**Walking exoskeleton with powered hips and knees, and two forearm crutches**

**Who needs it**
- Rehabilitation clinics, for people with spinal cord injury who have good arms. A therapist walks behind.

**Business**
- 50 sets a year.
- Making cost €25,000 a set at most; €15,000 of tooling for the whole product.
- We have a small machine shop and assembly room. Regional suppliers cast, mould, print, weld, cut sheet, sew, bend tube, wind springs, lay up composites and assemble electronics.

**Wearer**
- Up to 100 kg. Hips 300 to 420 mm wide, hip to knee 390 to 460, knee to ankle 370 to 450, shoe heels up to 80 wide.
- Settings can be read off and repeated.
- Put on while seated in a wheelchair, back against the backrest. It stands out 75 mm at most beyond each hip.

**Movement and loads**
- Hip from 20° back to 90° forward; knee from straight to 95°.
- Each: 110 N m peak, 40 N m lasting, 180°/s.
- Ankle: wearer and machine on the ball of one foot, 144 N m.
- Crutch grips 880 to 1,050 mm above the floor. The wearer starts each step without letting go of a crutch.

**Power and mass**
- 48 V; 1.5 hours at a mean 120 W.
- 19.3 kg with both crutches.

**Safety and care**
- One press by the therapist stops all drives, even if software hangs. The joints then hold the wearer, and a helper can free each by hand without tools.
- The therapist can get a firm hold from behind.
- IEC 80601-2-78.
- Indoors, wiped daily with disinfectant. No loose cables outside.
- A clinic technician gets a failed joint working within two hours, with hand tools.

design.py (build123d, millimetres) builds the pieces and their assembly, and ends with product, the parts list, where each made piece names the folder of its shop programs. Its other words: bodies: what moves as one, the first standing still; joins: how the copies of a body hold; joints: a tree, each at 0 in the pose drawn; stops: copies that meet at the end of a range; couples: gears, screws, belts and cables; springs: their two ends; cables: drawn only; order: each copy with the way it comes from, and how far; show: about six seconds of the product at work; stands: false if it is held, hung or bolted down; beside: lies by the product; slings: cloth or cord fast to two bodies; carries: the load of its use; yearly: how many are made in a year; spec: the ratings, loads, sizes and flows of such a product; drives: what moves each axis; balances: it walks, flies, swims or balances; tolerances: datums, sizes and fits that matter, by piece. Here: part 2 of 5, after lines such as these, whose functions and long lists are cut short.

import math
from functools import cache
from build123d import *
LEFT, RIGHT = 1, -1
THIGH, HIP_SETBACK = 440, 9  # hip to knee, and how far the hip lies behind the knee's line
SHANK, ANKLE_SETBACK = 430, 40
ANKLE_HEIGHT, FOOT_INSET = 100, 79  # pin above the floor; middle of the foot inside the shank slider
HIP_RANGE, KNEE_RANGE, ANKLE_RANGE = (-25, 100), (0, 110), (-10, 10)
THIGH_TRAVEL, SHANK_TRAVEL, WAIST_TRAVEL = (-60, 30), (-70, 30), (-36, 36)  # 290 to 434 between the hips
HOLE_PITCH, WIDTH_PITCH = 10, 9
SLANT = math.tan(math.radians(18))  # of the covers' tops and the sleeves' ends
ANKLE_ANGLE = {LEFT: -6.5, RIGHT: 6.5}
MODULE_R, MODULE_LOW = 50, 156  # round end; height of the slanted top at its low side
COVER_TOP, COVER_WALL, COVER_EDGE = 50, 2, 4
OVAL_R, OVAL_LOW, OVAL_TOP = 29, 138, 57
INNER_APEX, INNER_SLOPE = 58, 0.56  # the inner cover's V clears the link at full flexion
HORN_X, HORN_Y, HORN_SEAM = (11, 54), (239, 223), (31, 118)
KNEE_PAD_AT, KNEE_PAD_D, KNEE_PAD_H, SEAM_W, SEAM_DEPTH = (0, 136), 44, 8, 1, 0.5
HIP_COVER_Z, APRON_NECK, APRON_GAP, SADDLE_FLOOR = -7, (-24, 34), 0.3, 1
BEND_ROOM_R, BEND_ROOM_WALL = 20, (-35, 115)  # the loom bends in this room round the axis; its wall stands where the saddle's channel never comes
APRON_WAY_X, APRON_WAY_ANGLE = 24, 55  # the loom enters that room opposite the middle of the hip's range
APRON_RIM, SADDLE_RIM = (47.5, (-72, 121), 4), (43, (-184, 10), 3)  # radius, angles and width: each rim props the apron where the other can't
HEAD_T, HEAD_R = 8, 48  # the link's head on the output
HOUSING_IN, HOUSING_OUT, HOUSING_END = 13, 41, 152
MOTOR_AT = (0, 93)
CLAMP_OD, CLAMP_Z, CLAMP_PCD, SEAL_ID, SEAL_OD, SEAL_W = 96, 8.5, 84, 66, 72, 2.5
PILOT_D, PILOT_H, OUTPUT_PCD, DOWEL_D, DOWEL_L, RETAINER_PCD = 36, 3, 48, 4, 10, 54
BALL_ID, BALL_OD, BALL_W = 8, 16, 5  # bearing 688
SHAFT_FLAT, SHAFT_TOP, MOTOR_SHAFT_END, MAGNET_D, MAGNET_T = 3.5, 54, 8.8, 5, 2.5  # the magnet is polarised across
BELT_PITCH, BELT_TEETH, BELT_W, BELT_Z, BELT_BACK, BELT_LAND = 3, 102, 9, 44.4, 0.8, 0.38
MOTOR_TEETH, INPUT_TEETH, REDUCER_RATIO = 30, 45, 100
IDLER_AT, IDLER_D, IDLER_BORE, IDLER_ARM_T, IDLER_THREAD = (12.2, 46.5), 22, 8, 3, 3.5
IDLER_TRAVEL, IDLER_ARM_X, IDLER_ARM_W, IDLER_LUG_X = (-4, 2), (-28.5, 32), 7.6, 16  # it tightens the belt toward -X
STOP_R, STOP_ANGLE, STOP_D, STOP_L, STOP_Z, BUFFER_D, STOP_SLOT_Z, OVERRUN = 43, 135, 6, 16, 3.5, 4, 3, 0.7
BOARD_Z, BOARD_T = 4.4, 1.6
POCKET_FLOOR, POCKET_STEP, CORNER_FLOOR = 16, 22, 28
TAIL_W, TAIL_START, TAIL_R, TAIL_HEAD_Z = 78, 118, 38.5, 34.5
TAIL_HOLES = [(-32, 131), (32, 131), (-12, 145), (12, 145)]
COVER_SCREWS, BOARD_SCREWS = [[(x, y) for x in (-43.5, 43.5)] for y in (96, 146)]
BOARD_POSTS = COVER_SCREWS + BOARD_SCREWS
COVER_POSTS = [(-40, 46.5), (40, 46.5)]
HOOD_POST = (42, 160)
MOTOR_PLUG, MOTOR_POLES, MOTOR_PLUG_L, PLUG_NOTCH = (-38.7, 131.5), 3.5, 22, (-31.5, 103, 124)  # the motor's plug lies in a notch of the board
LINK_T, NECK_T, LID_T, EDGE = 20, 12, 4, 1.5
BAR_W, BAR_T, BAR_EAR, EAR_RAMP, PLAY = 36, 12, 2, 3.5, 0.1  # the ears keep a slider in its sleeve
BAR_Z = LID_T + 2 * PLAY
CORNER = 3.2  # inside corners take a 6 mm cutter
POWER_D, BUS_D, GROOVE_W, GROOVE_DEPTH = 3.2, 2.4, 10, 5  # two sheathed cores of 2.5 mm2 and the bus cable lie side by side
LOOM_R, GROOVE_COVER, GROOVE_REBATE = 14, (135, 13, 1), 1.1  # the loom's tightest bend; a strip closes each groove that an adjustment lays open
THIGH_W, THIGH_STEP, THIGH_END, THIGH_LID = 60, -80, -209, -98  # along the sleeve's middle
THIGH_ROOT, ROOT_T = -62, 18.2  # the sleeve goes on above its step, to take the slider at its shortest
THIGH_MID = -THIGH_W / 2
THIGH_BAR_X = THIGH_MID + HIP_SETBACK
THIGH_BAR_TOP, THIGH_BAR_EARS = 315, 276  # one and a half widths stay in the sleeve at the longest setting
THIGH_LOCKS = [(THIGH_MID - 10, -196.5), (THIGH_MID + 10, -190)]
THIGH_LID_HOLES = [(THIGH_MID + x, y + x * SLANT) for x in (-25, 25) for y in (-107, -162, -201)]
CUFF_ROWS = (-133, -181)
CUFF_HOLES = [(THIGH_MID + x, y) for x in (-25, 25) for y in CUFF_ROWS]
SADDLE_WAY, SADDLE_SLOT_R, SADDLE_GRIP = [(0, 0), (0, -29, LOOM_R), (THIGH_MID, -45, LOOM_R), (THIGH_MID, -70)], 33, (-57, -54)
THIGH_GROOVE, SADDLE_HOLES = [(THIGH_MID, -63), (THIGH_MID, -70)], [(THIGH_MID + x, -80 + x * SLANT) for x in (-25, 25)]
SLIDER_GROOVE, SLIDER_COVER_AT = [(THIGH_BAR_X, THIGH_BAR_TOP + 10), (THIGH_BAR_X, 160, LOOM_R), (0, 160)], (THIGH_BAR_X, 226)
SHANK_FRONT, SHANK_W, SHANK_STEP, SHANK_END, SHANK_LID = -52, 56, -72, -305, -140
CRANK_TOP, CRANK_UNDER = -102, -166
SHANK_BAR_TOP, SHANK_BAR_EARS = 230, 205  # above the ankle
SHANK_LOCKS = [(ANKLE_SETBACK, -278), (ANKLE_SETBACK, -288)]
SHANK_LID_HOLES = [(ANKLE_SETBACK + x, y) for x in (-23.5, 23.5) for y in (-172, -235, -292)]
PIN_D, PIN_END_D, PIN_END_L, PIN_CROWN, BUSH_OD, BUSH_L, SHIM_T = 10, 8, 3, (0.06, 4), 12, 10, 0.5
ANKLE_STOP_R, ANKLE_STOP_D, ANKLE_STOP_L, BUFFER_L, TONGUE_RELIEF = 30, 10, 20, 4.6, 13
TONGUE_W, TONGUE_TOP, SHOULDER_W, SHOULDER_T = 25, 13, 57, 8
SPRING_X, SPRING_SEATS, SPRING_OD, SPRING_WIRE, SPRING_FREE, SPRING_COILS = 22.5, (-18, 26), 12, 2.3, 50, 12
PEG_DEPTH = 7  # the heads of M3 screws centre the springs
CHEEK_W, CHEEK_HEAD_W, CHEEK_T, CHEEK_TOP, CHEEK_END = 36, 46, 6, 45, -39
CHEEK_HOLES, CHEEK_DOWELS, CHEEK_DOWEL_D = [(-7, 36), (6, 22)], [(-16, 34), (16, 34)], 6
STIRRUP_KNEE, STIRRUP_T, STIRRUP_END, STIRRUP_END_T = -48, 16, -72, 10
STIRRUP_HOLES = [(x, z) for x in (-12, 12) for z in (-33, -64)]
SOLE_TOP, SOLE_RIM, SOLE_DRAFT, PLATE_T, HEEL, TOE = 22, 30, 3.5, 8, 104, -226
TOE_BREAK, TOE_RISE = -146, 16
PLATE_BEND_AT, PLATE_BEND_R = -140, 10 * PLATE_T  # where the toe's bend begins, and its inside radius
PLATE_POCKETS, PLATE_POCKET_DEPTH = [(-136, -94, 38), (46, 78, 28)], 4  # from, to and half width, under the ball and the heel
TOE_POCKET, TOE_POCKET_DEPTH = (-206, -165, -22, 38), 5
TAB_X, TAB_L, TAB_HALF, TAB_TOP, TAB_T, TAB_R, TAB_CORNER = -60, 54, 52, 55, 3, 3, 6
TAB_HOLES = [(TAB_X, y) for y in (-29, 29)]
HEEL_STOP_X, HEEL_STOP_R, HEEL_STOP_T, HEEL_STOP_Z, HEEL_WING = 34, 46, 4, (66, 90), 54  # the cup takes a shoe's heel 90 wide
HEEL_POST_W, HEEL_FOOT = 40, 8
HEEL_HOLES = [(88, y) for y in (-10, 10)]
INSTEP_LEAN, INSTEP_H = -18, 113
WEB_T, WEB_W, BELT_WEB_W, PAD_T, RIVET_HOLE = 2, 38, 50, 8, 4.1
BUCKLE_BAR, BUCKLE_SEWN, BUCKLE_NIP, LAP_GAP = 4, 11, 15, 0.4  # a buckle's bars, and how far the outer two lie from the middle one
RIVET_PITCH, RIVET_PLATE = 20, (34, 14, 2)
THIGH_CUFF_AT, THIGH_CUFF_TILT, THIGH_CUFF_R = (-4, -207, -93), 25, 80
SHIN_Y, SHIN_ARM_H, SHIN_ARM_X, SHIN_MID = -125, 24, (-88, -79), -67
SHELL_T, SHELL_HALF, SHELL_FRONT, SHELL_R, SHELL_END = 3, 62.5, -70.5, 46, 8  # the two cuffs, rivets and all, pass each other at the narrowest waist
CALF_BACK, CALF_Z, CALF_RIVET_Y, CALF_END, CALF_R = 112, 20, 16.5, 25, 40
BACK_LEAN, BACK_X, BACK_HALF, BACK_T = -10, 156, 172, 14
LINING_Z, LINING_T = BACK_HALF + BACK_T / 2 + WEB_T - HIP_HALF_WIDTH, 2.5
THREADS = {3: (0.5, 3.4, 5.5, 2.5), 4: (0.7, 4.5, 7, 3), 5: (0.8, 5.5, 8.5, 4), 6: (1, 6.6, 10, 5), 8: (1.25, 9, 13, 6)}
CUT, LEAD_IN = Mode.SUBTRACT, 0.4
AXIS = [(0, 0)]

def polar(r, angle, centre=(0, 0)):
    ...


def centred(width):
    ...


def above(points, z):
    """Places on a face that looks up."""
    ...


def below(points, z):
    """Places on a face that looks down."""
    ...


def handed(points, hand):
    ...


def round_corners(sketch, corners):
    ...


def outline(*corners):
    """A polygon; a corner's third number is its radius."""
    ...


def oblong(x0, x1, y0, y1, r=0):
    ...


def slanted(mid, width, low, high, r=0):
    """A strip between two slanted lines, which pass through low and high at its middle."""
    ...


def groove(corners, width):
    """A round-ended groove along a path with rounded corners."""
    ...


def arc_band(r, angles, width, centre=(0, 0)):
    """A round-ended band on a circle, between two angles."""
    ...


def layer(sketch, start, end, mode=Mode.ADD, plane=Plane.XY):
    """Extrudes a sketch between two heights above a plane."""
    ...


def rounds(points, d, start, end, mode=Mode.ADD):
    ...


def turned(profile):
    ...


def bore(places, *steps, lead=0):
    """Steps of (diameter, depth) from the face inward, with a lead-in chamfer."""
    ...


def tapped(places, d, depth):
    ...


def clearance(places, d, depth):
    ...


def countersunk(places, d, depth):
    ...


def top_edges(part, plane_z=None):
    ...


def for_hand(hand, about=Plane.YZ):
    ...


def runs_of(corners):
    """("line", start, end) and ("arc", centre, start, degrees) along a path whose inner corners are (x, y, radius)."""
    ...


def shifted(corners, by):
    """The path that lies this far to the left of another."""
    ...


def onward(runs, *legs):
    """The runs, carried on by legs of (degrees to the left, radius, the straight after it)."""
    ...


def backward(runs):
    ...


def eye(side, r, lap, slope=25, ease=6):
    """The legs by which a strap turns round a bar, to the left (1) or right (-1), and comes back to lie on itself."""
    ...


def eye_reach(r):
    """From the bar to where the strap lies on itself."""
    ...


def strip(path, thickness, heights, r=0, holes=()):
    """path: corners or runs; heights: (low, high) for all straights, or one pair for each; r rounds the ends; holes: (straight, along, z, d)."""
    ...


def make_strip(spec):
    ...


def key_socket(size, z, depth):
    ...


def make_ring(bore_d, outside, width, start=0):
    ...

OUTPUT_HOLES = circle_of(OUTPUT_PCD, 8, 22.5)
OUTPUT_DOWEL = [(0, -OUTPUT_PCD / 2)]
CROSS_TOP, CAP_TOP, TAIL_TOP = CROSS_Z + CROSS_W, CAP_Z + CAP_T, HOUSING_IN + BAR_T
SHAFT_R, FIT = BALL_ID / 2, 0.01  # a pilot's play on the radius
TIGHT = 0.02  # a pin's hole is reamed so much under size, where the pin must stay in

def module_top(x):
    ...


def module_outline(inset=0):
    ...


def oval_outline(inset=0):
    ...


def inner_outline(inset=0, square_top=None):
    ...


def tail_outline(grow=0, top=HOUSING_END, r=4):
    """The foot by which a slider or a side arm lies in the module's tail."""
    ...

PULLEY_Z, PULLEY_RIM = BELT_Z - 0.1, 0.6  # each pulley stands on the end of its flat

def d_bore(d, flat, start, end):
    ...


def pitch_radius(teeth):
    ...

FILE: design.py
@cache
def belt_runs():
    """The pitch line, anticlockwise: for each wheel its centre, signed radius, the heading on to it, and the signed turn round it."""
    wheels = [(Vector(0, 0), pitch_radius(INPUT_TEETH)), (Vector(IDLER_AT), -IDLER_D / 2 - BELT_BACK), (Vector(MOTOR_AT), pitch_radius(MOTOR_TEETH))]
    headings = [math.atan2((b - a).Y, (b - a).X) + math.asin((r - s) / (b - a).length) for (a, r), (b, s) in zip(wheels, wheels[1:] + wheels[:1])]
    return [(centre, r, headings[k - 1], math.copysign((headings[k] - headings[k - 1]) * math.copysign(1, r) % math.tau, r)) for k, (centre, r) in enumerate(wheels)]


def on_wheel(run, share, outward=0):
    centre, r, heading, turn = run
    return centre + Vector(math.sin(heading + turn * share), -math.cos(heading + turn * share)) * (r + outward)


def belt_point(along, outward):
    runs = belt_runs()
    for run, following in zip(runs, runs[1:] + runs[:1]):
        wrap, start, end = run[1] * run[3], on_wheel(run, 1, outward), on_wheel(following, 0, outward)
        if along < wrap:
            return on_wheel(run, along / wrap, outward)
        along -= wrap
        if along < (end - start).length or following is runs[0]:
            return start + (end - start).normalized() * along
        along -= (end - start).length


def pulley_phase(centre, teeth):
    """The angle at which a tooth of the belt lies in the pulley."""
    middles = [belt_point((k + 0.5) * BELT_PITCH, 0) - Vector(centre) for k in range(BELT_TEETH)]
    seated = [p for p in middles if abs(p.length - pitch_radius(teeth)) < 1e-6]
    return math.degrees(math.atan2(seated[2].Y, seated[2].X))


def make_belt():
    runs, tooth = belt_runs(), [(-0.95, 0), (-0.45, 1.1), (0.45, 1.1), (0.95, 0)]
    with BuildPart() as belt:
        with BuildSketch(Plane.XY.offset(BELT_Z)):
            with BuildLine():
                for run, following in zip(runs, runs[1:] + runs[:1]):
                    ThreePointArc(*[on_wheel(run, share, BELT_BACK) for share in (0, 0.5, 1)])
                    Line(on_wheel(run, 1, BELT_BACK), on_wheel(following, 0, BELT_BACK))
            make_face()
            Polygon(*[belt_point((k + 0.5) * BELT_PITCH + along, -BELT_LAND - depth) for k in range(BELT_TEETH) for along, depth in tooth], align=None, mode=CUT)
        extrude(amount=BELT_W)
    return belt.part


PULLEY_SCREW = Pos(SHAFT_FLAT + 6, 0, BELT_Z + BELT_W / 2) * Rot(0, 90, 0)


def make_pulley(teeth, flanged):
    r, low, high = pitch_radius(teeth) - BELT_LAND - 0.02, PULLEY_Z, BELT_Z + BELT_W + 0.1
    with BuildPart() as pulley:
        with BuildSketch(Plane.XY.offset(low)):
            Circle(r)
            with PolarLocations(r - 0.25, teeth):
                Circle(1.05, mode=CUT)
            if not flanged:
                with PolarLocations(12.5, 5, 36):
                    Circle(4.5, mode=CUT)
        extrude(amount=high - low)
        for z in (low - PULLEY_RIM, high) if flanged else ():
            rounds(AXIS, 2 * r + 4, z, z + PULLEY_RIM)
        d_bore(BALL_ID + 0.02, SHAFT_FLAT + 0.02, low - 1, high + 1)
        bore([PULLEY_SCREW * Pos(0, 0, 15)], (3, 22))
    return pulley.part


IDLER_Z = HOUSING_OUT + IDLER_ARM_T


def make_idler_stud():
    top, r = BELT_Z + BELT_W + 0.3, IDLER_BORE / 2
    with BuildPart() as stud:
        add(turned([(0, IDLER_Z - IDLER_THREAD), (2, IDLER_Z - IDLER_THREAD), (2, IDLER_Z), (r + 1, IDLER_Z), (r + 1, BELT_Z - 0.1), (r, BELT_Z - 0.1), (r, top - 0.2), (r + 1, top - 0.2), (r + 1, top + 0.8), (0, top + 0.8)]))
        key_socket(3, top + 0.8, 3)
    return stud.part


# ---- Covers; hand 1 is high at +X (left knee, right hip), hand -1 is its mirror image
HORN_HOLE_X, HORN_HOLE_Z = (14, 46), (17, 45)
INSERT_L, IDLER_NOTCH = 4, 16


def make_outer_cover(hand):
    with BuildPart() as room:
        layer(module_outline(COVER_WALL), 0, COVER_TOP - COVER_WALL)
        fillet(top_edges(room), COVER_EDGE - COVER_WALL)
    with BuildPart() as cover:
        layer(module_outline(), HOUSING_IN, COVER_TOP)
        fillet(top_edges(cover), COVER_EDGE)
        add(room.part, mode=CUT)
        layer(oblong(-60, 60, -60, HOUSING_END + 0.3), 0, HOUSING_OUT, CUT)
        layer(oval_outline(3), HOUSING_OUT, COVER_TOP, CUT)
        layer(oblong(THIGH_BAR_X - BAR_W / 2 - 0.4, THIGH_BAR_X + BAR_W / 2 + 0.4, HOUSING_END, 200), 0, TAIL_TOP + 0.4, CUT)
        layer(oblong(*HORN_HOLE_X, 168, 200), 0, HORN_HOLE_Z[1], CUT)  # for the horn at the knee; open to the rim, to go over the side arm's front leg at the hip
        for points, z in ((COVER_POSTS, POCKET_FLOOR), ([HOOD_POST], HOUSING_IN)):
            rounds(points, 8.5, z, COVER_TOP - 1)
            bore(below(points, z), (4, INSERT_L), (3.4, 9))
        for_hand(hand)
    return cover.part


def make_belt_cover(hand):
    (x, y), r = IDLER_AT, IDLER_D / 2 + IDLER_TRAVEL[1] + 1
    with BuildPart() as cover:
        layer(oval_outline(), COVER_TOP, OVAL_TOP)
        rim = top_edges(cover)
        chamfer(rim, 3, 5, reference=cover.faces().sort_by(Axis.Z)[-1])
        layer(oval_outline(3.2), COVER_TOP - COVER_WALL, COVER_TOP)
        layer(oval_outline(4.8), COVER_TOP - COVER_WALL, OVAL_TOP - COVER_WALL, CUT)
        layer(oblong(hand * x, hand * (x + r), *[y + side for side in centred(IDLER_NOTCH)]), COVER_TOP - COVER_WALL, BELT_Z + BELT_W + 0.6, CUT)  # room for the idler on a short belt
        for_hand(hand)
    return cover.part


LOOM_GAP = (-39, 39)  # where the looms pass from the side arm's lining into the hip's cover


def inner_shell(face, loom_gap=False):
    """The cover over the driver board, with its outer face at this height."""
    with BuildPart() as cover:
        layer(inner_outline(), face, HOUSING_IN)
        fillet(top_edges(cover, face), 3 if face == 0 else 1.5)
        layer(inner_outline(COVER_WALL), face + COVER_WALL, HOUSING_IN, CUT)
        if loom_gap:
            layer(oblong(*LOOM_GAP, HOUSING_END + 2, 200), LINING_Z + LINING_T, HOUSING_IN, CUT)
        rounds(COVER_SCREWS, 7.5, face + 1, BOARD_Z)
        rounds([HOOD_POST], 8.5, face + 1, HOUSING_IN)
        countersunk(below(COVER_SCREWS, face), 3, BOARD_Z - face)
        bore(below([HOOD_POST], face), (6.2, HOUSING_IN - 3 - face), (3.4, HOUSING_IN - face))
    return cover.part


def make_knee_cover(hand):
    r = KNEE_PAD_D / 2
    with BuildPart() as cover:
        add(inner_shell(0))
        with Locations(KNEE_PAD_AT):
            add(turned([(0, -KNEE_PAD_H), (r - 7, -KNEE_PAD_H), (r - 2, -KNEE_PAD_H + 3), (r, 0), (0, 0)]))
            add(turned([(0, COVER_WALL - KNEE_PAD_H), (r - 7.5, COVER_WALL - KNEE_PAD_H), (r - 3.6, -KNEE_PAD_H + 4.3), (r - 2.2, 0), (r - 2.2, COVER_WALL), (0, COVER_WALL)]), mode=CUT)
        with Locations(MOTOR_AT):
            add(make_ring(KNEE_PAD_D - 6, KNEE_PAD_D - 6 + 2 * SEAM_W, SEAM_DEPTH), mode=CUT)
        for_hand(hand)
    return cover.part


APRON_ROOF, CHANNEL_W = HIP_COVER_Z + COVER_WALL, GROOVE_W + 2 * COVER_WALL
APRON_WAY = [(APRON_WAY_X, 76), (APRON_WAY_X, APRON_WAY_X * math.tan(math.radians(APRON_WAY_ANGLE)), 25), (0, 0)]


def make_hip_cover(hand):
    """Deeper than the knee's: the knee's loom runs down behind the board and along the apron's channel. The apron's walls stand on the saddle before its roof can touch the loom."""
    with BuildSketch() as apron:
        Circle(MODULE_R)
        add(oblong(*[-x for x in APRON_NECK], 0, INNER_APEX + 22))
    with BuildSketch() as walls:  # as on the left leg, whose cover has hand -1
        add(groove(APRON_WAY, CHANNEL_W))
        add(oblong(0, MODULE_R, APRON_WAY[0][1] + 3, 100), mode=CUT)  # they end square, inside the cover
        add(arc_band(BEND_ROOM_R + COVER_WALL / 2, BEND_ROOM_WALL, COVER_WALL + 0.4))
        add(arc_band(*APRON_RIM))
        Circle(BEND_ROOM_R, mode=CUT)
    with BuildPart() as cover:
        layer(apron.sketch, HIP_COVER_Z, APRON_ROOF)
        chamfer(top_edges(cover, HIP_COVER_Z), 0.8)
        add(inner_shell(HIP_COVER_Z, loom_gap=True))
        for_hand(RIGHT)
        layer(walls.sketch, APRON_ROOF, -SADDLE_FLOOR - APRON_GAP)
        layer(groove([(APRON_WAY_X, 90), *APRON_WAY[1:]], GROOVE_W), APRON_ROOF, 0, CUT)
        for_hand(-hand)
    return cover.part

def make_knee_horn(hand):
    """Stands on the knee module's cover and holds the loom's slack."""
    (front, rear), (front_top, rear_top), (seam_x, seam_y) = HORN_X, HORN_Y, HORN_SEAM
    face = COVER_TOP + 1.4
    with BuildPart() as horn:
        layer(outline((front, module_top(front) - 4, 2), (seam_x, module_top(seam_x) - 4, 2), (seam_x, seam_y, 2), (rear, seam_y + 7, 2), (rear, rear_top, 4), (front, front_top, 4)), HOUSING_IN, face)
        chamfer(top_edges(horn), 1)
        layer(module_outline(-0.1), 0, COVER_TOP + 0.1, CUT)
        left, right = HORN_HOLE_X[0] + 0.3, HORN_HOLE_X[1] - 0.3
        layer(outline((left, module_top(left) - 2), (right, module_top(right) - 2), (right, 200), (left, 200)), HORN_HOLE_Z[0] + 0.3, HORN_HOLE_Z[1] - 0.3)
        layer(outline((front + 2, module_top(front) + 3), (rear - 2, module_top(rear) + 2), (rear - 2, rear_top - 1.5, 2), (front + 2, front_top - 3, 2)), HOUSING_IN + 2, face - 2, CUT)
        layer(oblong(left + 1.4, right - 1.4, 168, 200), HORN_HOLE_Z[0] + 1.7, HORN_HOLE_Z[1] - 1.7, CUT)
        for_hand(hand)
    return horn.part


def board_outline_driver():
    with BuildSketch() as shape:
        add(inner_outline(COVER_WALL + 0.6, HOUSING_END - 0.5))
        add(oblong(-2 * MODULE_R, *PLUG_NOTCH, 2), mode=CUT)
    return shape.sketch


def make_board(shape, holes):
    with BuildPart() as board:
        layer(shape, 0, BOARD_T)
        if holes:
            rounds(holes, 3.2, 0, BOARD_T, CUT)
    return board.part


def make_driver_board():
    return make_board(board_outline_driver(), BOARD_POSTS)


# ================================================================ Thigh and shank
SLEEVE_FLOOR = BAR_Z + BAR_T  # the lock screws draw the slider against it


HIP_STOPS = sorted(180 - STOP_ANGLE + angle for angle in HIP_RANGE)  # where the stop pin stands on the link at each end of the range; its slot keeps off the neck
KNEE_STOPS = sorted(STOP_ANGLE - angle for angle in KNEE_RANGE)


def past(stops, by, r=STOP_R):
    """The angles that lie this far beyond both stops."""
    gap = 2 * math.degrees(math.asin(by / 2 / r))
    return stops[0] - gap, stops[1] + gap


def stop_slot(stops, r=STOP_R, pin_d=STOP_D, play=0.6, bulge=0.2):
    """At each end the pin squeezes a buffer, and then meets metal."""
    with BuildSketch() as slot:
        add(arc_band(r, past(stops, OVERRUN, r), pin_d + play))
        add(arc_band(r, past(stops, (pin_d + BUFFER_D) / 2, r), BUFFER_D + bulge))
    return slot.sketch


def buffer_places(stops, r=STOP_R, pin_d=STOP_D):
    return [polar(r, angle) for angle in past(stops, (pin_d + BUFFER_D) / 2, r)]


def head_tangent(x, y):
    """Where the link's front edge, coming from (x, y), touches its head."""
    return polar(HEAD_R, math.degrees(math.atan2(y, x) - math.acos(HEAD_R / math.hypot(x, y))))


def output_face(stops):
    """The module's output face on a link: pilot, dowel, eight screws, the stop slot, and a pocket in the idle part of the head."""
    layer(stop_slot(stops), STOP_SLOT_Z, HEAD_T, CUT)
    layer(arc_band(40, (-58, stops[0] - 28), 11), STOP_SLOT_Z, HEAD_T, CUT)
    bore(above(AXIS, HEAD_T), (PILOT_D, PILOT_H + 0.3), lead=LEAD_IN)
    bore(above(OUTPUT_DOWEL, HEAD_T), (DOWEL_D + 0.1, DOWEL_L / 2 + 0.5), lead=0.3)  # blind, to keep the dowel in
    countersunk(below(OUTPUT_HOLES, 0), 5, HEAD_T)


def bar_outline(mid, width, start, ears, top, rise=0, grow=0, r=4):
    """A slider from start to top, with its ears from that height on; grown, it is the channel."""
    half, wide = width / 2 + grow, width / 2 + BAR_EAR + grow
    side = lambda s: [(mid + s * half, start), (mid + s * half, ears, CORNER), (mid + s * wide, ears + EAR_RAMP, CORNER), (mid + s * wide, top + s * wide * rise, r)]
    return outline(*side(1), *side(-1)[::-1])


def setting_holes(locks, travel, shift):
    steps = range(travel[0], travel[1] + 1, HOLE_PITCH)
    return sorted({(x + shift[0], y + shift[1] + step) for x, y in locks for step in steps})


def ticks(x, heights, z, plane=Plane.XY):
    with BuildSketch() as marks:
        with Locations(*[(x, y) for y in heights]):
            SlotOverall(7, 1.1)
    layer(marks.sketch, z - 0.3, z, CUT, plane)


def make_thigh_link(hand):
    front, rise = -THIGH_W, THIGH_W / 2 * SLANT
    shoulder = (front, THIGH_ROOT + 2 - rise)
    with BuildSketch() as plan:
        Circle(HEAD_R)
        Polygon((0, 0), head_tangent(*shoulder), shoulder, (front, THIGH_END - rise), (0, THIGH_END + rise), align=None)
        round_corners(plan, [(0, -HEAD_R, 10), (front, THIGH_END - rise, 3), (0, THIGH_END + rise, 3)])
    with BuildSketch() as relief:  # round the clamp ring
        Circle(CLAMP_OD / 2 + 0.8)
        add(outline((-70, -25), (0, -25), (0, -70), (70, -70), (70, 70), (-70, 70)))
    with BuildPart() as link:
        layer(slanted(THIGH_MID, THIGH_W, THIGH_END, THIGH_STEP, 3), 0, LINK_T)
        chamfer(top_edges(link), EDGE)
        layer(slanted(THIGH_MID, THIGH_W, THIGH_END, THIGH_ROOT, 3), 0, ROOT_T)
        layer(plan.sketch, 0, NECK_T)
        layer(relief.sketch, HEAD_T, NECK_T, CUT)
        output_face(HIP_STOPS)
        layer(slanted(THIGH_MID, 80, THIGH_END - 10, THIGH_LID + 0.2), 0, LID_T, CUT)
        shortest, longest = [THIGH + step for step in THIGH_TRAVEL]
        layer(bar_outline(THIGH_MID, BAR_W, THIGH_END - 20, THIGH_BAR_EARS - longest + 0.17, THIGH_BAR_TOP - shortest, SLANT, PLAY, CORNER), 0, SLEEVE_FLOOR, CUT)
        layer(groove(THIGH_GROOVE, GROOVE_W), 0, BAR_Z + GROOVE_DEPTH, CUT)
        tapped(below(SADDLE_HOLES, 0), 3, 6)
        tapped(below(CUFF_HOLES, LID_T), 4, 8)
        clearance(above(THIGH_LOCKS, LINK_T), 5, LINK_T - SLEEVE_FLOOR)
        tapped(below(THIGH_LID_HOLES, LID_T), 3, 7.5)
        for_hand(hand)
    return link.part


def make_loom_saddle(hand):
    """Its floor covers the link's screws. It takes the loom from the room round the hip's axis, grips it, and covers its way down into the sleeve"""
    half, rise = THIGH_W / 2 - 0.5, THIGH_W / 2 * SLANT
    tail = outline(*[(THIGH_MID + x, y, 2) for x, y in ((-9, -36), (-half, -70), (-half, THIGH_LID + 1 - rise), (half, THIGH_LID + 1 + rise), (half, -60), (9, -36))])
    with BuildSketch() as roof:
        add(tail)
        Circle(MODULE_R + 1, mode=CUT)
    with BuildSketch() as walls:
        add(groove(SADDLE_WAY, CHANNEL_W))
        add(arc_band(*SADDLE_RIM))
        Circle(BEND_ROOM_R, mode=CUT)
    with BuildPart() as saddle:
        layer(roof.sketch, HIP_COVER_Z, 0)
        chamfer(top_edges(saddle, HIP_COVER_Z), 0.8)
        layer(tail, -SADDLE_FLOOR, 0)
        rounds(AXIS, 2 * MODULE_R, -SADDLE_FLOOR, 0)
        layer(walls.sketch, APRON_ROOF + APRON_GAP, 0)
        layer(groove(SADDLE_WAY, GROOVE_W), APRON_ROOF, 0, CUT)
        rounds(AXIS, 2 * SADDLE_SLOT_R, -SADDLE_FLOOR, 0)  # beyond this the channel is open to the link, so the loom's plugs pass through
        layer(oblong(*[THIGH_MID + x for x in centred(GROOVE_W)], *SADDLE_GRIP), APRON_ROOF, 0.1 - POWER_D)
        layer(slanted(THIGH_MID, BAR_W + 2, THIGH_LID + 3, THIGH_ROOT, 3), APRON_ROOF, 0, CUT)
        countersunk(below(SADDLE_HOLES, HIP_COVER_Z), 3, -HIP_COVER_Z)
        for_hand(hand)
    return saddle.part


def groove_cover_outline(grow=0):
    length, wide, _ = GROOVE_COVER
    return oblong(*centred(length + 2 * grow), *centred(wide + 2 * grow), CORNER + grow)


def make_groove_cover():
    """Bonded into a rebate over the loom, just under the sliding face"""
    with BuildPart() as cover:
        layer(groove_cover_outline(), GROOVE_REBATE - GROOVE_COVER[2], GROOVE_REBATE)
    return cover.part


def make_thigh_lid(hand):
    with BuildPart() as lid:
        layer(slanted(THIGH_MID, THIGH_W, THIGH_END, THIGH_LID, 3), 0, LID_T)
        countersunk(below(THIGH_LID_HOLES, 0), 3, LID_T)
        clearance(below(CUFF_HOLES, 0), 4, LID_T)
        for_hand(hand)
    return lid.part


SLIDER_COVER = Pos(*SLIDER_COVER_AT, HOUSING_IN) * Rot(0, 0, 90)


def make_thigh_slider(hand):
    """Built about the knee: its foot lies in the knee module's tail."""
    with BuildSketch() as plan:
        add(tail_outline())
        add(bar_outline(THIGH_BAR_X, BAR_W, HOUSING_END - 5, THIGH_BAR_EARS, THIGH_BAR_TOP, SLANT))
        round_corners(plan, [(TAIL_W / 2, HOUSING_END, 4), (THIGH_BAR_X + BAR_W / 2, HOUSING_END, 6.5)])
    holes = setting_holes(THIGH_LOCKS, THIGH_TRAVEL, (HIP_SETBACK, THIGH))
    with BuildPart() as slider:
        layer(plan.sketch, HOUSING_IN, TAIL_TOP)
        layer(groove(SLIDER_GROOVE, GROOVE_W), HOUSING_IN, HOUSING_IN + GROOVE_DEPTH, CUT)
        layer(groove_cover_outline(PLAY), 0, GROOVE_REBATE, CUT, Plane(SLIDER_COVER))
        rounds(TAIL_HOLES, 6, HOUSING_IN, TAIL_TOP, CUT)
        rounds(holes, 5, HOUSING_IN, TAIL_TOP, CUT)
        ticks(THIGH_BAR_X, [THIGH + THIGH_END + step for step in range(THIGH_TRAVEL[0], THIGH_TRAVEL[1] + 1, HOLE_PITCH)], TAIL_TOP)
        for_hand(hand)
    return slider.part


SHANK_X = (ANKLE_SETBACK - SHANK_W / 2, ANKLE_SETBACK + SHANK_W / 2)
SHIN_SCREW_DEPTH = 12
SHIN_SCREWS = [Pos(SHANK_FRONT, SHIN_Y + y, 7) * Rot(0, -90, 0) for y in (-6, 6)]


def shank_end():
    return [(SHANK_X[1], SHANK_END + 4, 3), (SHANK_X[0], SHANK_END - 4, 3)]


def make_shank_link(hand):
    front, (inner, rear) = SHANK_FRONT, SHANK_X
    shoulder = (front, SHANK_STEP - front * SLANT)
    crank = [(0, CRANK_TOP, 6.5), (rear, CRANK_TOP - rear * SLANT, 3), *shank_end(), (inner, CRANK_UNDER, 6.5), (front, CRANK_UNDER + (inner - front) * SLANT, 3)]
    with BuildSketch() as neck:
        Circle(HEAD_R)
        Polygon((0, 0), head_tangent(*shoulder), shoulder, (front, -90), (0, -90), align=None)
        round_corners(neck, [(0, -HEAD_R, 10)])
    with BuildPart() as link:
        layer(outline((*shoulder, 3), (0, SHANK_STEP, 3), *crank), 0, LINK_T)
        chamfer(top_edges(link), EDGE)
        layer(neck.sketch, 0, NECK_T)
        layer(oblong(-70, 70, -HEAD_R - 1, 70), HEAD_T, NECK_T, CUT)
        output_face(KNEE_STOPS)
        layer(outline((inner - 0.2, SHANK_LID + 0.2, CORNER), (rear + 10, SHANK_LID + 0.2), (rear + 10, SHANK_END - 20), (inner - 10, SHANK_END - 20), (inner - 10, CRANK_UNDER), (inner - 0.2, CRANK_UNDER)), 0, LID_T, CUT)
        shortest, longest = [SHANK + step for step in SHANK_TRAVEL]
        layer(bar_outline(ANKLE_SETBACK, BAR_W, SHANK_END - 20, SHANK_BAR_EARS - longest + 0.17, SHANK_BAR_TOP - shortest, 0, PLAY, CORNER), 0, SLEEVE_FLOOR, CUT)
        layer(outline((-44, -76, 6.5), (-8, -85, 6.5), (-8, -109, 6.5), (12, -115, 6.5), (12, -157, 6.5), (-33, -142, 6.5), (-33, -106, 6.5), (-44, -102, 6.5)), 0, SLEEVE_FLOOR, CUT)
        clearance(above(SHANK_LOCKS, LINK_T), 5, LINK_T - SLEEVE_FLOOR)
        tapped(below(SHANK_LID_HOLES, LID_T), 3, 7.5)
        tapped(SHIN_SCREWS, 5, SHIN_SCREW_DEPTH)
        for_hand(hand)
    return link.part


def make_shank_lid(hand):
    with BuildPart() as lid:
        layer(outline((SHANK_X[0], SHANK_LID, 4), (SHANK_X[1], SHANK_LID, 1), *shank_end()), 0, LID_T)
        countersunk(below(SHANK_LID_HOLES, 0), 3, LID_T)
        for_hand(hand)
    return lid.part


# ================================================================ Ankle and foot, built about the ankle pin
BAR_MID = BAR_Z + BAR_T / 2
UPPER_PEGS = [Pos(x, SPRING_SEATS[1], BAR_MID) * Rot(90, 0, 0) for x in (-SPRING_X, SPRING_X)]
LOWER_PEGS = [Pos(x, SPRING_SEATS[0], BAR_MID) * Rot(-90, 0, 0) for x in (-SPRING_X, SPRING_X)]
TONGUE_Z = (BAR_Z + SHIM_T + PLAY, BAR_Z + BAR_T - SHIM_T - PLAY)
ANKLE_STOP_AT, ANKLE_STOPS = (0, -ANKLE_STOP_R), [angle - 90 for angle in ANKLE_RANGE]
BUSH_SEAT, ANKLE_STOP_SEAT = above([*AXIS, ANKLE_STOP_AT], TONGUE_Z[1])
FLANGE_Y = SOLE_TOP - ANKLE_HEIGHT
STIRRUP_SCREWS = [Pos(x, FLANGE_Y, z) * Rot(-90, 0, 0) for x, z in STIRRUP_HOLES]


def make_shank_slider():
    """Its lower end is a V that clears the stirrup's tongue."""
    seat, tilt = SPRING_SEATS[1], math.radians(TONGUE_RELIEF)
    apex = TONGUE_TOP / math.cos(tilt)
    side = lambda s: [(s * TONGUE_W / 2, apex + TONGUE_W / 2 * math.tan(tilt), 1), (s * TONGUE_W / 2, seat, CORNER), (s * SHOULDER_W / 2, seat, 1), (s * SHOULDER_W / 2, seat + 9, 2), (s * BAR_W / 2, seat + 20, 6.5), (s * BAR_W / 2, 60)]
    holes = setting_holes(SHANK_LOCKS, SHANK_TRAVEL, (-ANKLE_SETBACK, SHANK))
    with BuildPart() as slider:
        layer(outline((0, apex), *side(1), *side(-1)[::-1]), BAR_Z, BAR_Z + BAR_T)
        layer(bar_outline(0, BAR_W, 55, SHANK_BAR_EARS, SHANK_BAR_TOP), BAR_Z, BAR_Z + BAR_T)
        layer(groove([(0, 64), (0, SHANK_BAR_TOP - 16)], 22), BAR_Z, BAR_Z + 5, CUT)
        rounds(holes, 5, BAR_Z, BAR_Z + BAR_T, CUT)
        rounds(CHEEK_HOLES + handed(CHEEK_HOLES, RIGHT), 5, BAR_Z, BAR_Z + BAR_T, CUT)
        rounds(CHEEK_DOWELS, CHEEK_DOWEL_D - TIGHT, BAR_Z, BAR_Z + BAR_T, CUT)
        tapped(UPPER_PEGS, 3, PEG_DEPTH)
        for x in (-10, 10):
            ticks(x, [SHANK + SHANK_END + step for step in range(SHANK_TRAVEL[0], SHANK_TRAVEL[1] + 1, HOLE_PITCH)], BAR_Z + BAR_T)
    return slider.part


def make_ankle_cheek():
    """Tempered steel, since the two cheeks take the foot's whole roll. Two dowels take the ankle's moment into the slider; the stirrup's stop pin runs in a blind slot, whose ends fit it."""
    half, wide = CHEEK_W / 2, CHEEK_HEAD_W / 2
    side = lambda s: [(s * half, CHEEK_END, 12), (s * half, 19, 6.5), (s * wide, 27, 4), (s * wide, CHEEK_TOP - 7, 4), (s * (half - 2), CHEEK_TOP, 4)]
    with BuildPart() as cheek:
        layer(outline(*side(1), *side(-1)[::-1]), 0, CHEEK_T)
        chamfer(top_edges(cheek), 0.8)
        layer(stop_slot(ANKLE_STOPS, ANKLE_STOP_R, ANKLE_STOP_D, play=0.3, bulge=0.8), 0, BUFFER_L, CUT)
        bore(below(AXIS, 0), (PIN_END_D, PIN_END_L + 0.2), lead=0.3)
        clearance(above(AXIS, CHEEK_T), 5, CHEEK_T)
        countersunk(above(CHEEK_HOLES, CHEEK_T), 5, CHEEK_T)
        rounds(CHEEK_DOWELS, CHEEK_DOWEL_D, 0, CHEEK_T, CUT)
    return cheek.part


def make_thrust_shim():
    """Rides on the stirrup's two pins, and takes the foot's roll to a cheek."""
    with BuildPart() as shim:
        layer(oblong(*centred(TONGUE_W), CHEEK_END, TONGUE_TOP - 0.5, 4), 0, SHIM_T)
        rounds([*AXIS, ANKLE_STOP_AT], PIN_D + 0.2, 0, SHIM_T, CUT)
    return shim.part


PIN_L, PIN_JOURNAL = BAR_T + 2 * PIN_END_L, (PIN_END_L, PIN_END_L + BAR_T)


def pin_journal():
    """Crowned, so that the foot's roll goes to the cheeks and can't load the bush's edges."""
    r, (low, high), (drop, length) = PIN_D / 2, PIN_JOURNAL, PIN_CROWN
    return [(r - drop, low), (r, low + length), (r, high - length), (r - drop, high)]


def pin_profile(journal, stock=0):
    end, (low, high) = PIN_END_D / 2 - FIT + stock, PIN_JOURNAL
    return [(0, 0), (end, 0, 0.3), (end, low), (*journal[0], 0.3), *journal[1:-1], (*journal[-1], 0.3), (end, high), (end, PIN_L, 0.3), (0, PIN_L)]


def make_ankle_pin():
    """A screw in each end draws a cheek against its shoulder, so the cheeks can't spread."""
    with BuildPart() as pin:
        add(turned(pin_profile(pin_journal())))
        rounds(AXIS, 5, 0, PIN_L, CUT)
    return pin.part


def make_stirrup():
    (inner, outer), under = TONGUE_Z, FLANGE_Y - STIRRUP_T
    seat, across = SPRING_SEATS[0], Plane((0, 0, 0), x_dir=(0, 0, 1), z_dir=(-1, 0, 0))
    crank = outline((outer, TONGUE_TOP), (inner, TONGUE_TOP), (inner, STIRRUP_KNEE + 3.5, 8), (-15, FLANGE_Y, 8), (STIRRUP_END, FLANGE_Y), (STIRRUP_END, FLANGE_Y - STIRRUP_END_T), (-42, under, 30),
                    (-8, under, 12), (outer, STIRRUP_KNEE - 2, 16))
    with BuildPart() as stirrup:
        layer(crank, -BAR_W / 2, BAR_W / 2, plane=across)
        for side in (-1, 1):
            layer(oblong(side * TONGUE_W / 2, side * 40, seat, 40), inner, outer, CUT)
        layer(oblong(-SHOULDER_W / 2, SHOULDER_W / 2, seat - SHOULDER_T, seat), inner, outer)
        bore([BUSH_SEAT], (BUSH_OD, BAR_T), lead=LEAD_IN)
        bore([ANKLE_STOP_SEAT], (ANKLE_STOP_D - TIGHT, BAR_T), lead=LEAD_IN)
        bore(LOWER_PEGS, (3, SHOULDER_T))
        bore(STIRRUP_SCREWS, (5, STIRRUP_T))
    return stirrup.part


def spring_ends(angle, x):
    """Lower and upper seat of the spring at x, about the ankle pin, with the toes raised by angle."""
    return Vector(x, SPRING_SEATS[0], BAR_MID).rotate(Axis.Z, -angle), Vector(x, SPRING_SEATS[1], BAR_MID)


def spring_length(x):
    lower, upper = spring_ends(ANKLE_ANGLE[LEFT], x)
    return round((upper - lower).length - 0.6, 1)


def make_ankle_spring(x):
    return make_ring(SPRING_OD - 2 * SPRING_WIRE, SPRING_OD, spring_length(x))


# The sole and its plate stand on the floor under the ankle: X to the heel, Z up, and +Y the inner side of the left foot.
PLATE_HOLES = [(x, BAR_MID - z - FOOT_INSET) for x, z in STIRRUP_HOLES]
PLATE_TOP = SOLE_TOP + PLATE_T
TAB_RIVETS = [(TAB_X + x, TAB_TOP - 8) for x in centred(RIVET_PITCH)]
SIDE_VIEW = Plane.XZ


def sole_outline(inset=0):
    outer, inner, ball, waist = -57 + inset, 58 - inset, TOE_BREAK + 24, TAB_HALF - inset
    return outline((HEEL - inset, inset - 46, 42 - inset), (HEEL - inset, 46 - inset, 42 - inset), (TAB_X + 45, waist, 100), (TAB_X - 35, waist, 60), (ball, inner, 60), (TOE_BREAK - 20, inner, 60 - inset),
                   (TOE + inset, 44 - inset, 38 - inset), (TOE + inset, -22 + inset, 40 - inset), (TOE_BREAK - 24, outer, 60 - inset), (ball, outer, 60), (TAB_X - 35, -waist, 60), (TAB_X + 45, -waist, 100))


def toe_line(z, r):
    """A line along the foot that breaks upward with the plate, from heel to toe."""
    rise = math.tan(math.radians(TOE_RISE))
    corner = PLATE_BEND_AT - (PLATE_TOP + PLATE_BEND_R - z) * math.tan(math.radians(TOE_RISE / 2))
    return [(HEEL + 10, z), (corner, z, r), (TOE - 10, z + (corner - TOE + 10) * rise)]


def plate_flat():
    """The plate's outline before its toe is bent up."""
    return sole_outline(6)


TOE_ALLOWANCE = math.radians(TOE_RISE) * (PLATE_BEND_R + PLATE_T / 2)


def make_foot_plate(hand):
    bend_end, centre = PLATE_BEND_AT - TOE_ALLOWANCE, PLATE_TOP + PLATE_BEND_R
    hinge = Axis((PLATE_BEND_AT, 0, centre), (0, 1, 0))
    with BuildPart() as toe:  # drawn level, with the bend rising behind it
        layer(oblong(TOE, bend_end, -70, 70), SOLE_TOP, PLATE_TOP)
        revolve(toe.faces().sort_by(Axis.X)[-1], Axis((bend_end, 0, centre), (0, -1, 0)), TOE_RISE)
        layer(plate_flat(), 0, centre, Mode.INTERSECT)
        layer(oblong(*TOE_POCKET, 12), SOLE_TOP, SOLE_TOP + TOE_POCKET_DEPTH, CUT)
    with BuildPart() as plate:
        layer(plate_flat(), SOLE_TOP, PLATE_TOP)
        split(bisect_by=Plane.YZ.offset(PLATE_BEND_AT))
        add(toe.part.translate((TOE_ALLOWANCE, 0, 0)).rotate(hinge, TOE_RISE))
        countersunk(above(PLATE_HOLES, PLATE_TOP), 5, PLATE_T)
        rounds(HEEL_HOLES, 5, SOLE_TOP, PLATE_TOP, CUT)
        rounds(TAB_HOLES, 4, SOLE_TOP, PLATE_TOP, CUT)
        for front, back, half in PLATE_POCKETS:
            layer(oblong(front, back, -half, half, 8), SOLE_TOP, SOLE_TOP + PLATE_POCKET_DEPTH, CUT)
        for_hand(hand, Plane.XZ)
    return plate.part


def make_instep_bracket():
    """Lies under the foot plate, and turns up on both sides to carry the instep straps."""
    inside, under = TAB_HALF - TAB_T, SOLE_TOP - TAB_T
    side = lambda s: [(s * TAB_HALF, under, TAB_R + TAB_T), (s * TAB_HALF, TAB_TOP), (s * inside, TAB_TOP), (s * inside, SOLE_TOP, TAB_R)]
    with BuildPart() as bracket:
        layer(outline(*side(1), *side(-1)[::-1]), TAB_X - TAB_L / 2, TAB_X + TAB_L / 2, plane=Plane.YZ)
        layer(oblong(TAB_X - TAB_L / 2, TAB_X + TAB_L / 2, 0, TAB_TOP, TAB_CORNER), -60, 60, Mode.INTERSECT, SIDE_VIEW)
        bore([Pos(x, 60, z) * Rot(-90, 0, 0) for x, z in TAB_RIVETS], (RIVET_HOLE, 120))
        clearance(above(TAB_HOLES, SOLE_TOP), 4, TAB_T)
    return bracket.part


def sole_rim():
    """The sole's upper edge from the side: a cup at the heel, and the toe's rise."""
    return [(HEEL + 10, 56), (HEEL - 12, 51, 10), (HEEL - 44, SOLE_RIM, 40), *toe_line(SOLE_RIM, PLATE_BEND_R)[1:]]


def under_sole_rim():
    with BuildPart() as under:
        layer(outline(*sole_rim(), (TOE - 10, -30), (HEEL + 10, -30)), -70, 70, plane=SIDE_VIEW)
    return under.part


SOLE_TREAD, TREAD_DEPTH, SOLE_SKIN = [(TOE - 10, 33), (TOE + 62, 0, 160), (HEEL - 24, 0, 60), (HEEL + 10, 12)], 4, 3


@cache
def sole_blank(hand):
    """The sole's outside with its tread, before it is hollowed."""
    rim = sole_outline(0.8).face().outer_wire()
    with BuildPart() as sole:
        loft([Pos(0, 0, z) * sole_outline((SOLE_RIM - z) * math.tan(math.radians(SOLE_DRAFT))) for z in (0, 70)], ruled=True)
        layer(outline(*sole_rim(), *SOLE_TREAD), -70, 70, Mode.INTERSECT, SIDE_VIEW)
        for x in range(-140, 80, 24):  # the tread
            layer(outline((x - 4, -1), (x + 4, -1), (x + 2.5, TREAD_DEPTH), (x - 2.5, TREAD_DEPTH)), -70, 70, CUT, SIDE_VIEW)
        for y in (-18, 18):
            layer(outline((y - 3.5, -1), (y + 3.5, -1), (y + 2, 3.5), (y - 2, 3.5)), TOE, HEEL, CUT, Plane.YZ)
        for k in range(30):  # notches between the lugs round the edge
            point = rim.position_at(k / 30)
            under_stirrup = point.Y < 0 and abs(point.X) < BAR_W / 2 + 7
            if abs(point.X - TAB_X) > TAB_L / 2 + 6:
                rounds([(point.X, point.Y)], 9, -1, SOLE_TOP - STIRRUP_T - SOLE_SKIN if under_stirrup else 12 + max(0, TOE_BREAK - point.X) * 0.3, CUT)
        rounds([(TAB_X + x, y) for x in range(-25, 26, 10) for y in centred(2 * TAB_HALF - 2)], 5, -1, 10, CUT)  # and between the fine ribs at its waist
        for_hand(hand, Plane.XZ)
    return sole.part


def make_sole(hand):
    with BuildPart() as bed:
        layer(sole_outline(5.5), 0, 80)
        layer(outline(*toe_line(SOLE_TOP, PLATE_BEND_R + PLATE_T), (TOE - 10, 90), (HEEL + 10, 90)), -70, 70, Mode.INTERSECT, SIDE_VIEW)
    with BuildPart() as sole:
        add(sole_blank(LEFT))
        add(bed.part, mode=CUT)
        layer(oblong(TAB_X - TAB_L / 2 - 0.5, TAB_X + TAB_L / 2 + 0.5, -70, 70), SOLE_TOP - TAB_T - 0.2, 70, CUT)
        layer(oblong(-BAR_W / 2 - 0.5, BAR_W / 2 + 0.5, -70, BAR_MID - STIRRUP_END - FOOT_INSET + 0.5), SOLE_TOP - STIRRUP_T - 0.2, 70, CUT)
        # cells that lighten the sole under its plate
        cells = [(x, y, 7) for x in (-146, -118, -90, -62, -34, 34) for y in (-30, 0, 30)] + [(x, y, z) for x, z in ((62, 7), (-174, 9)) for y in (-15, 15)] + [(-2, 30, 7), (-199, 10, 17)]
        with BuildPart(mode=CUT):
            with BuildSketch(*[Plane.XY.offset(z).shift_origin((x, y, z)) for x, y, z in cells]):
                RectangleRounded(24, 26, 4)
            extrude(amount=40)
            layer(Pos(0, SOLE_SKIN) * outline(*SOLE_TREAD, (HEEL + 10, 90), (TOE - 10, 90)), -70, 70, Mode.INTERSECT, SIDE_VIEW)  # their floors rise with the toe
        for_hand(hand, Plane.XZ)
    return sole.part


def make_heel_stop():
    """A cup on one post; the post and its screws lie behind the shoe."""
    low, high = HEEL_STOP_Z
    with BuildSketch() as post:
        add(plate_flat())
        add(oblong(HEEL_STOP_X, HEEL, *centred(HEEL_POST_W)), mode=Mode.INTERSECT)
    with BuildPart() as stop:
        rounds([(HEEL_STOP_X, 0)], 2 * (HEEL_STOP_R + HEEL_STOP_T), low, high)
        layer(outline((HEEL_WING, low, 8), (HEEL, low), (HEEL, high), (HEEL_WING, high, 8)), -60, 60, Mode.INTERSECT, SIDE_VIEW)
        layer(post.sketch, PLATE_TOP, high)
        layer(outline((HEEL, low - 16), (HEEL, high), (HEEL_STOP_X + HEEL_STOP_R + HEEL_STOP_T + 1, high)), -60, 60, CUT, SIDE_VIEW)
        rounds([(HEEL_STOP_X, 0)], 2 * HEEL_STOP_R, PLATE_TOP, high, CUT)
        bore(above(HEEL_HOLES, high), (10, high - PLATE_TOP - HEEL_FOOT), (THREADS[5][1], high - PLATE_TOP))
    return stop.part


# ================================================================ Harness
def loop(half, top, r, start=0):
    """A U from (half, start) over top to (-half, start)."""
    return [(half, start), (half, top, r), (-half, top, r), (-half, start)]


EYE_R, LAP = (BUCKLE_BAR + WEB_T) / 2 + PLAY, WEB_T + LAP_GAP  # a strap's middle, from a buckle's bar and from the strap that it lies on
EYE_REACH = eye_reach(EYE_R)

def make_buckle(web):
    """A ladder buckle on the +Y face of a strap: one strap is sewn round its +X bar; the other is laced round the middle one, and nipped under the third."""
    bars = [(BUCKLE_SEWN, EYE_R), (0, EYE_R), (-BUCKLE_NIP, EYE_R + LAP)]
    with BuildPart() as buckle:
        for side in (-1, 1):
            layer(oblong(-BUCKLE_NIP - 3, BUCKLE_SEWN + 3, WEB_T / 2, EYE_R + LAP + 2.5, 2.5), *sorted((side * (web / 2 + 0.5), side * (web / 2 + 3.5))))
        rounds(bars, BUCKLE_BAR, *centred(web + 2))
    return buckle.part


def buckle_place(runs, side):
    """Where the buckle lies whose middle bar is beside the end of these runs."""
    _, start, end = runs[-1]
    return Plane(end, x_dir=end - start, z_dir=(0, 0, side)).location


RIVET_PLATE_HOLES = [(x, 0) for x in centred(RIVET_PITCH)]


def make_rivet_plate():
    """Clamps a strap's end over its width, under two rivets"""
    length, wide, thick = RIVET_PLATE
    with BuildPart() as plate:
        layer(oblong(*centred(length), *centred(wide), 4), 0, thick)
        rounds(RIVET_PLATE_HOLES, RIVET_HOLE, 0, thick, CUT)
    return plate.part


INSTEP_FRAME = Pos(TAB_X, 0, TAB_RIVETS[0][1]) * Rot(0, INSTEP_LEAN, 0) * Plane.YZ.location
INSTEP_HALF, INSTEP_R, INSTEP_TAIL = TAB_HALF + WEB_T / 2, 42, 16
INSTEP_END = INSTEP_H - INSTEP_R - 22
INSTEP_HOLES = [(0, INSTEP_TAIL + (x - TAB_X) * math.sin(math.radians(INSTEP_LEAN)), (x - TAB_X) * math.cos(math.radians(INSTEP_LEAN)), RIVET_HOLE) for x, _ in TAB_RIVETS]
# The padded strap goes over the shoe from one side; the flap closes over it from the other, by hook and loop.
INSTEP_ARCH = [(INSTEP_HALF, INSTEP_END), (INSTEP_HALF, INSTEP_H, INSTEP_R), (WEB_T - INSTEP_HALF, INSTEP_H, INSTEP_R), (WEB_T - INSTEP_HALF, INSTEP_END)]
INSTEP_STRAP = strip([(INSTEP_HALF, -INSTEP_TAIL), *INSTEP_ARCH[1:]], WEB_T, centred(WEB_W), 6, INSTEP_HOLES)
INSTEP_FLAP = strip([(-INSTEP_HALF, -INSTEP_TAIL), *shifted(INSTEP_ARCH, -WEB_T)[-2::-1]], WEB_T, centred(WEB_W), 6, INSTEP_HOLES)
INSTEP_PAD = strip(shifted(INSTEP_ARCH, (WEB_T + PAD_T) / 2), PAD_T, centred(72), 18)

# The thigh cuff lies in its own slanted plane: X to the rear, Y toward the link.
CUFF_FRONT, CUFF_BACK, CUFF_BACK_R, CUFF_BUCKLE = -79, 89, 55, -3
CUFF_FOOT, CUFF_W, CUFF_SEAT, BAND_T, BAND_END, BAND_PITCH, BAND_THREAD = 6, 30, 64, 5, -10, 52, 8.5
CUFF_PATH = [(CUFF_BACK, CUFF_BUCKLE + BUCKLE_SEWN), (CUFF_BACK, THIGH_CUFF_R, CUFF_BACK_R), (CUFF_FRONT, THIGH_CUFF_R, 33), (CUFF_FRONT, -THIGH_CUFF_R, 66), (CUFF_BACK, -THIGH_CUFF_R, CUFF_BACK_R), (CUFF_BACK, CUFF_BUCKLE)]
CUFF_FLAT = THIGH_CUFF_R - CUFF_BACK_R - EYE_REACH
# One end is sewn round the buckle; the other is laced through it, and its tail lies on the strap.
CUFF_SEWN = backward(onward(backward(runs_of(CUFF_PATH)), *eye(1, EYE_R, CUFF_FLAT - CUFF_PATH[0][1]), (90, CUFF_BACK_R + LAP, 8)))
THIGH_STRAP = strip(onward(CUFF_SEWN, *eye(-1, EYE_R, CUFF_FLAT + CUFF_BUCKLE), (-90, CUFF_BACK_R + LAP, 20)), WEB_T, centred(WEB_W))
THIGH_PAD = strip(shifted([(CUFF_FRONT + BAND_T, 38), (CUFF_FRONT + BAND_T, *CUFF_PATH[3][1:]), (10, -THIGH_CUFF_R)], (WEB_T + PAD_T) / 2), PAD_T, centred(80), 14)
THIGH_TAB = strip(shifted([(CUFF_FRONT, 12), CUFF_PATH[3], (8, -THIGH_CUFF_R)], -WEB_T), WEB_T, centred(32), 14)
BAND_X = THIGH_MID - THIGH_CUFF_AT[0]
# The band's root bridges the strap's groove, and narrows through the bend to the strap's width
THIGH_BAND = strip(shifted([(BAND_X + CUFF_W / 2, THIGH_CUFF_R), CUFF_PATH[2], (CUFF_FRONT, BAND_END)], (WEB_T + BAND_T) / 2), BAND_T, [centred(CUFF_SEAT), centred(WEB_W)], 10)
BAND_SCREWS = [Pos(BAND_X, THIGH_CUFF_R - WEB_T / 2 - BAND_T, z) * Rot(90, 0, 0) for z in centred(BAND_PITCH)]


def make_thigh_band():
    """Reaches round the front of the thigh inside the strap, so the cuff stands stiff and can't swing on the link."""
    with BuildPart() as band:
        add(make_strip(THIGH_BAND))
        countersunk(BAND_SCREWS, 5, BAND_T)
    return band.part


def cuff_frame(hand):
    x, y, z = THIGH_CUFF_AT
    return Pos(hand * x, y, z) * Rot(90 - THIGH_CUFF_TILT, 0, 0) * Rot(0, 90 - 90 * hand, 0)


BAND_SEATS = [Pos(-THIGH_MID, 0, 0) * cuff_frame(LEFT) * place * Pos(0, 0, -BAND_T) for place in BAND_SCREWS]
CUFF_SCREWS = below([(x - THIGH_MID, y) for x, y in CUFF_HOLES], -CUFF_FOOT)


def make_cuff_bracket():
    """A wedge on the thigh link, with a groove for the strap under the band; built about the link's middle, and screwed through the lid into its walls."""
    seat = Pos(*THIGH_CUFF_AT[1:]) * Rot(0, 0, -THIGH_CUFF_TILT) * Pos(0, THIGH_CUFF_R - WEB_T / 2)
    low, high = [tuple((seat * Pos(along, 0)).position)[:2] for along in centred(CUFF_SEAT)]
    top = CUFF_ROWS[0] + 7
    with BuildPart() as bracket:
        layer(outline((top, 0), (top, -CUFF_FOOT), (*high, 1.5), (*low, 1.5), (low[0], 0)), *centred(CUFF_W), plane=Plane.YZ)
        for y in CUFF_ROWS:
            layer(oblong(y - 7, y + 7, -CUFF_FOOT, 0), *centred(THIGH_W - 1), plane=Plane.YZ)
        layer(seat * oblong(*centred(WEB_W + 6), -12, WEB_T + 1, 6.2), *centred(CUFF_W), CUT, Plane.YZ)
        layer(groove([(-141, -12.4), (-162, -12.4)], 12.4), *centred(CUFF_W), CUT, Plane.YZ)
        clearance(CUFF_SCREWS, 4, CUFF_FOOT)
        tapped(BAND_SEATS, 5, BAND_THREAD)
    return bracket.part


# The shin shell and what it carries: X across the leg, Y forward from the knee's line, Z up from the shin arm.
SHELL_PATH = loop(SHELL_HALF, -SHELL_FRONT, SHELL_R, -SHELL_END)
SHIN_SHELL = strip(SHELL_PATH, SHELL_T, [(-8, 58), (-50, 64), (-8, 58)], 16)
SHIN_PAD = strip(shifted(SHELL_PATH, (SHELL_T + PAD_T) / 2), PAD_T, [(-12, 62), (-54, 68), (-12, 62)], 18)
CALF_HALF = SHELL_HALF + (SHELL_T + WEB_T) / 2
CALF_RIVETS = [(CALF_RIVET_Y, CALF_Z + z) for z in centred(RIVET_PITCH)]  # the outer plate and its rivets lie in the shank link's pocket
CALF_BAND, CALF_HOLES = (CALF_Z - WEB_W / 2, CALF_Z + WEB_W / 2), [(0, CALF_END - y, z, RIVET_HOLE) for y, z in CALF_RIVETS]
# The long strap comes from the shell's outer side, and is laced through the buckle that the short one holds behind the calf, where the other leg can't catch it.
CALF_RUNS, CALF_TAB_RUNS = [runs_of([(s * CALF_HALF, CALF_END), (s * CALF_HALF, -CALF_BACK, CALF_R), (s * BUCKLE_SEWN / 2, -CALF_BACK)]) for s in (-1, 1)]
CALF_FLAT = CALF_HALF - CALF_R - BUCKLE_SEWN / 2 - EYE_REACH
CALF_STRAP = strip(onward(CALF_RUNS, *eye(-1, EYE_R, CALF_FLAT), (-50, CALF_R + LAP, 6)), WEB_T, CALF_BAND, 6, CALF_HOLES)
CALF_TAB = strip(onward(CALF_TAB_RUNS, *eye(1, EYE_R, CALF_FLAT), (25, CALF_R + LAP, 6)), WEB_T, CALF_BAND, 6, CALF_HOLES)
SHELL_SCREW_X, SHELL_INSIDE = centred(14), -SHELL_FRONT - SHELL_T / 2
BACKING_W, BACKING_Z, BACKING_T = 26, (-14, 40), 6
BACKING = Plane.XZ.offset(-SHELL_INSIDE - BACKING_T).location


def backing_outline(grow=0):
    return oblong(*centred(BACKING_W + 2 * grow), BACKING_Z[0] - grow, BACKING_Z[1] + grow, 4)


def make_shell_backing():
    """Lies in the front of the shin shell, at the calf strap's height; the arm's screws clamp the shell against it."""
    with BuildPart() as plate:
        layer(backing_outline(), 0, BACKING_T)
        rounds([(x, 0) for x in SHELL_SCREW_X], 4, 0, BACKING_T, CUT)
    return plate.part


def shin_frame(hand):
    return Pos(0, SHIN_Y, SHIN_MID) * Plane((0, 0, 0), x_dir=(0, 0, -hand), z_dir=(0, 1, 0)).location


def make_shin_shell():
    with BuildPart() as shell:
        add(make_strip(SHIN_SHELL))
        layer(outline((-13, -46, 4), (13, -46, 4), (18, 0), (16, 52, 6), (-16, 52, 6), (-18, 0)), SHIN_ARM_X[1], SHELL_FRONT, plane=Plane.XZ)
        for side in (-1, 1):  # vents
            layer(groove([(side * 46, 16), (side * 46, 42)], 6), -80, -30, CUT, Plane.XZ)
        layer(groove([(0, 22), (0, 42)], 8), SHIN_ARM_X[1], SHIN_ARM_X[1] + 1, CUT, Plane.XZ)
        layer(backing_outline(0.2), 0, BACKING_T, CUT, Plane(BACKING))
        clearance([BACKING * Pos(x, 0, 0) for x in SHELL_SCREW_X], 4, BACKING_T)
        bore([Pos(80, y, z) * Rot(0, 90, 0) for y, z in CALF_RIVETS], (RIVET_HOLE, 160))
    return shell.part


SHIN_ARM_SLOT, SHIN_ARM_RECESS = [(y - SHIN_MID, 0) for y in (-7.5, 11)], 2.5  # the shell is set across the leg in it
SHIN_ARM_HOLES = [Pos(SHIN_ARM_X[0] + SHIN_ARM_RECESS, x - SHIN_MID, 0) * Rot(0, -90, 0) for x in SHELL_SCREW_X]
SHIN_ARM_ROOT = [Pos(SHIN_ARM_X[0], -7, z) * Rot(0, -90, 0) for z in (-6, 6)]
SHIN_ARM_SINK = 21


def make_shin_arm():
    """Seen from above: X to the rear, Y inward from the link's inner face."""
    (front, back), end = SHIN_ARM_X, 20 - SHIN_MID
    with BuildPart() as arm:
        layer(outline((SHANK_FRONT, 0), (SHANK_FRONT, -LINK_T), (front, -LINK_T, 7), (front, end, 3), (back, end, 1), (back, 0, 14)), *centred(SHIN_ARM_H))
        bore(SHIN_ARM_ROOT, (9, SHIN_ARM_SINK), (5.5, SHANK_FRONT - front))
        layer(groove(SHIN_ARM_SLOT, 9), front, front + SHIN_ARM_RECESS, CUT, Plane.YZ)
        layer(groove(SHIN_ARM_SLOT, THREADS[4][1]), front, back, CUT, Plane.YZ)
    return arm.part


# The back support: X to the rear and Z up, leaning with the wearer's back.
BACK_FACET = (BACK_X - 70, BACK_HALF - 70)
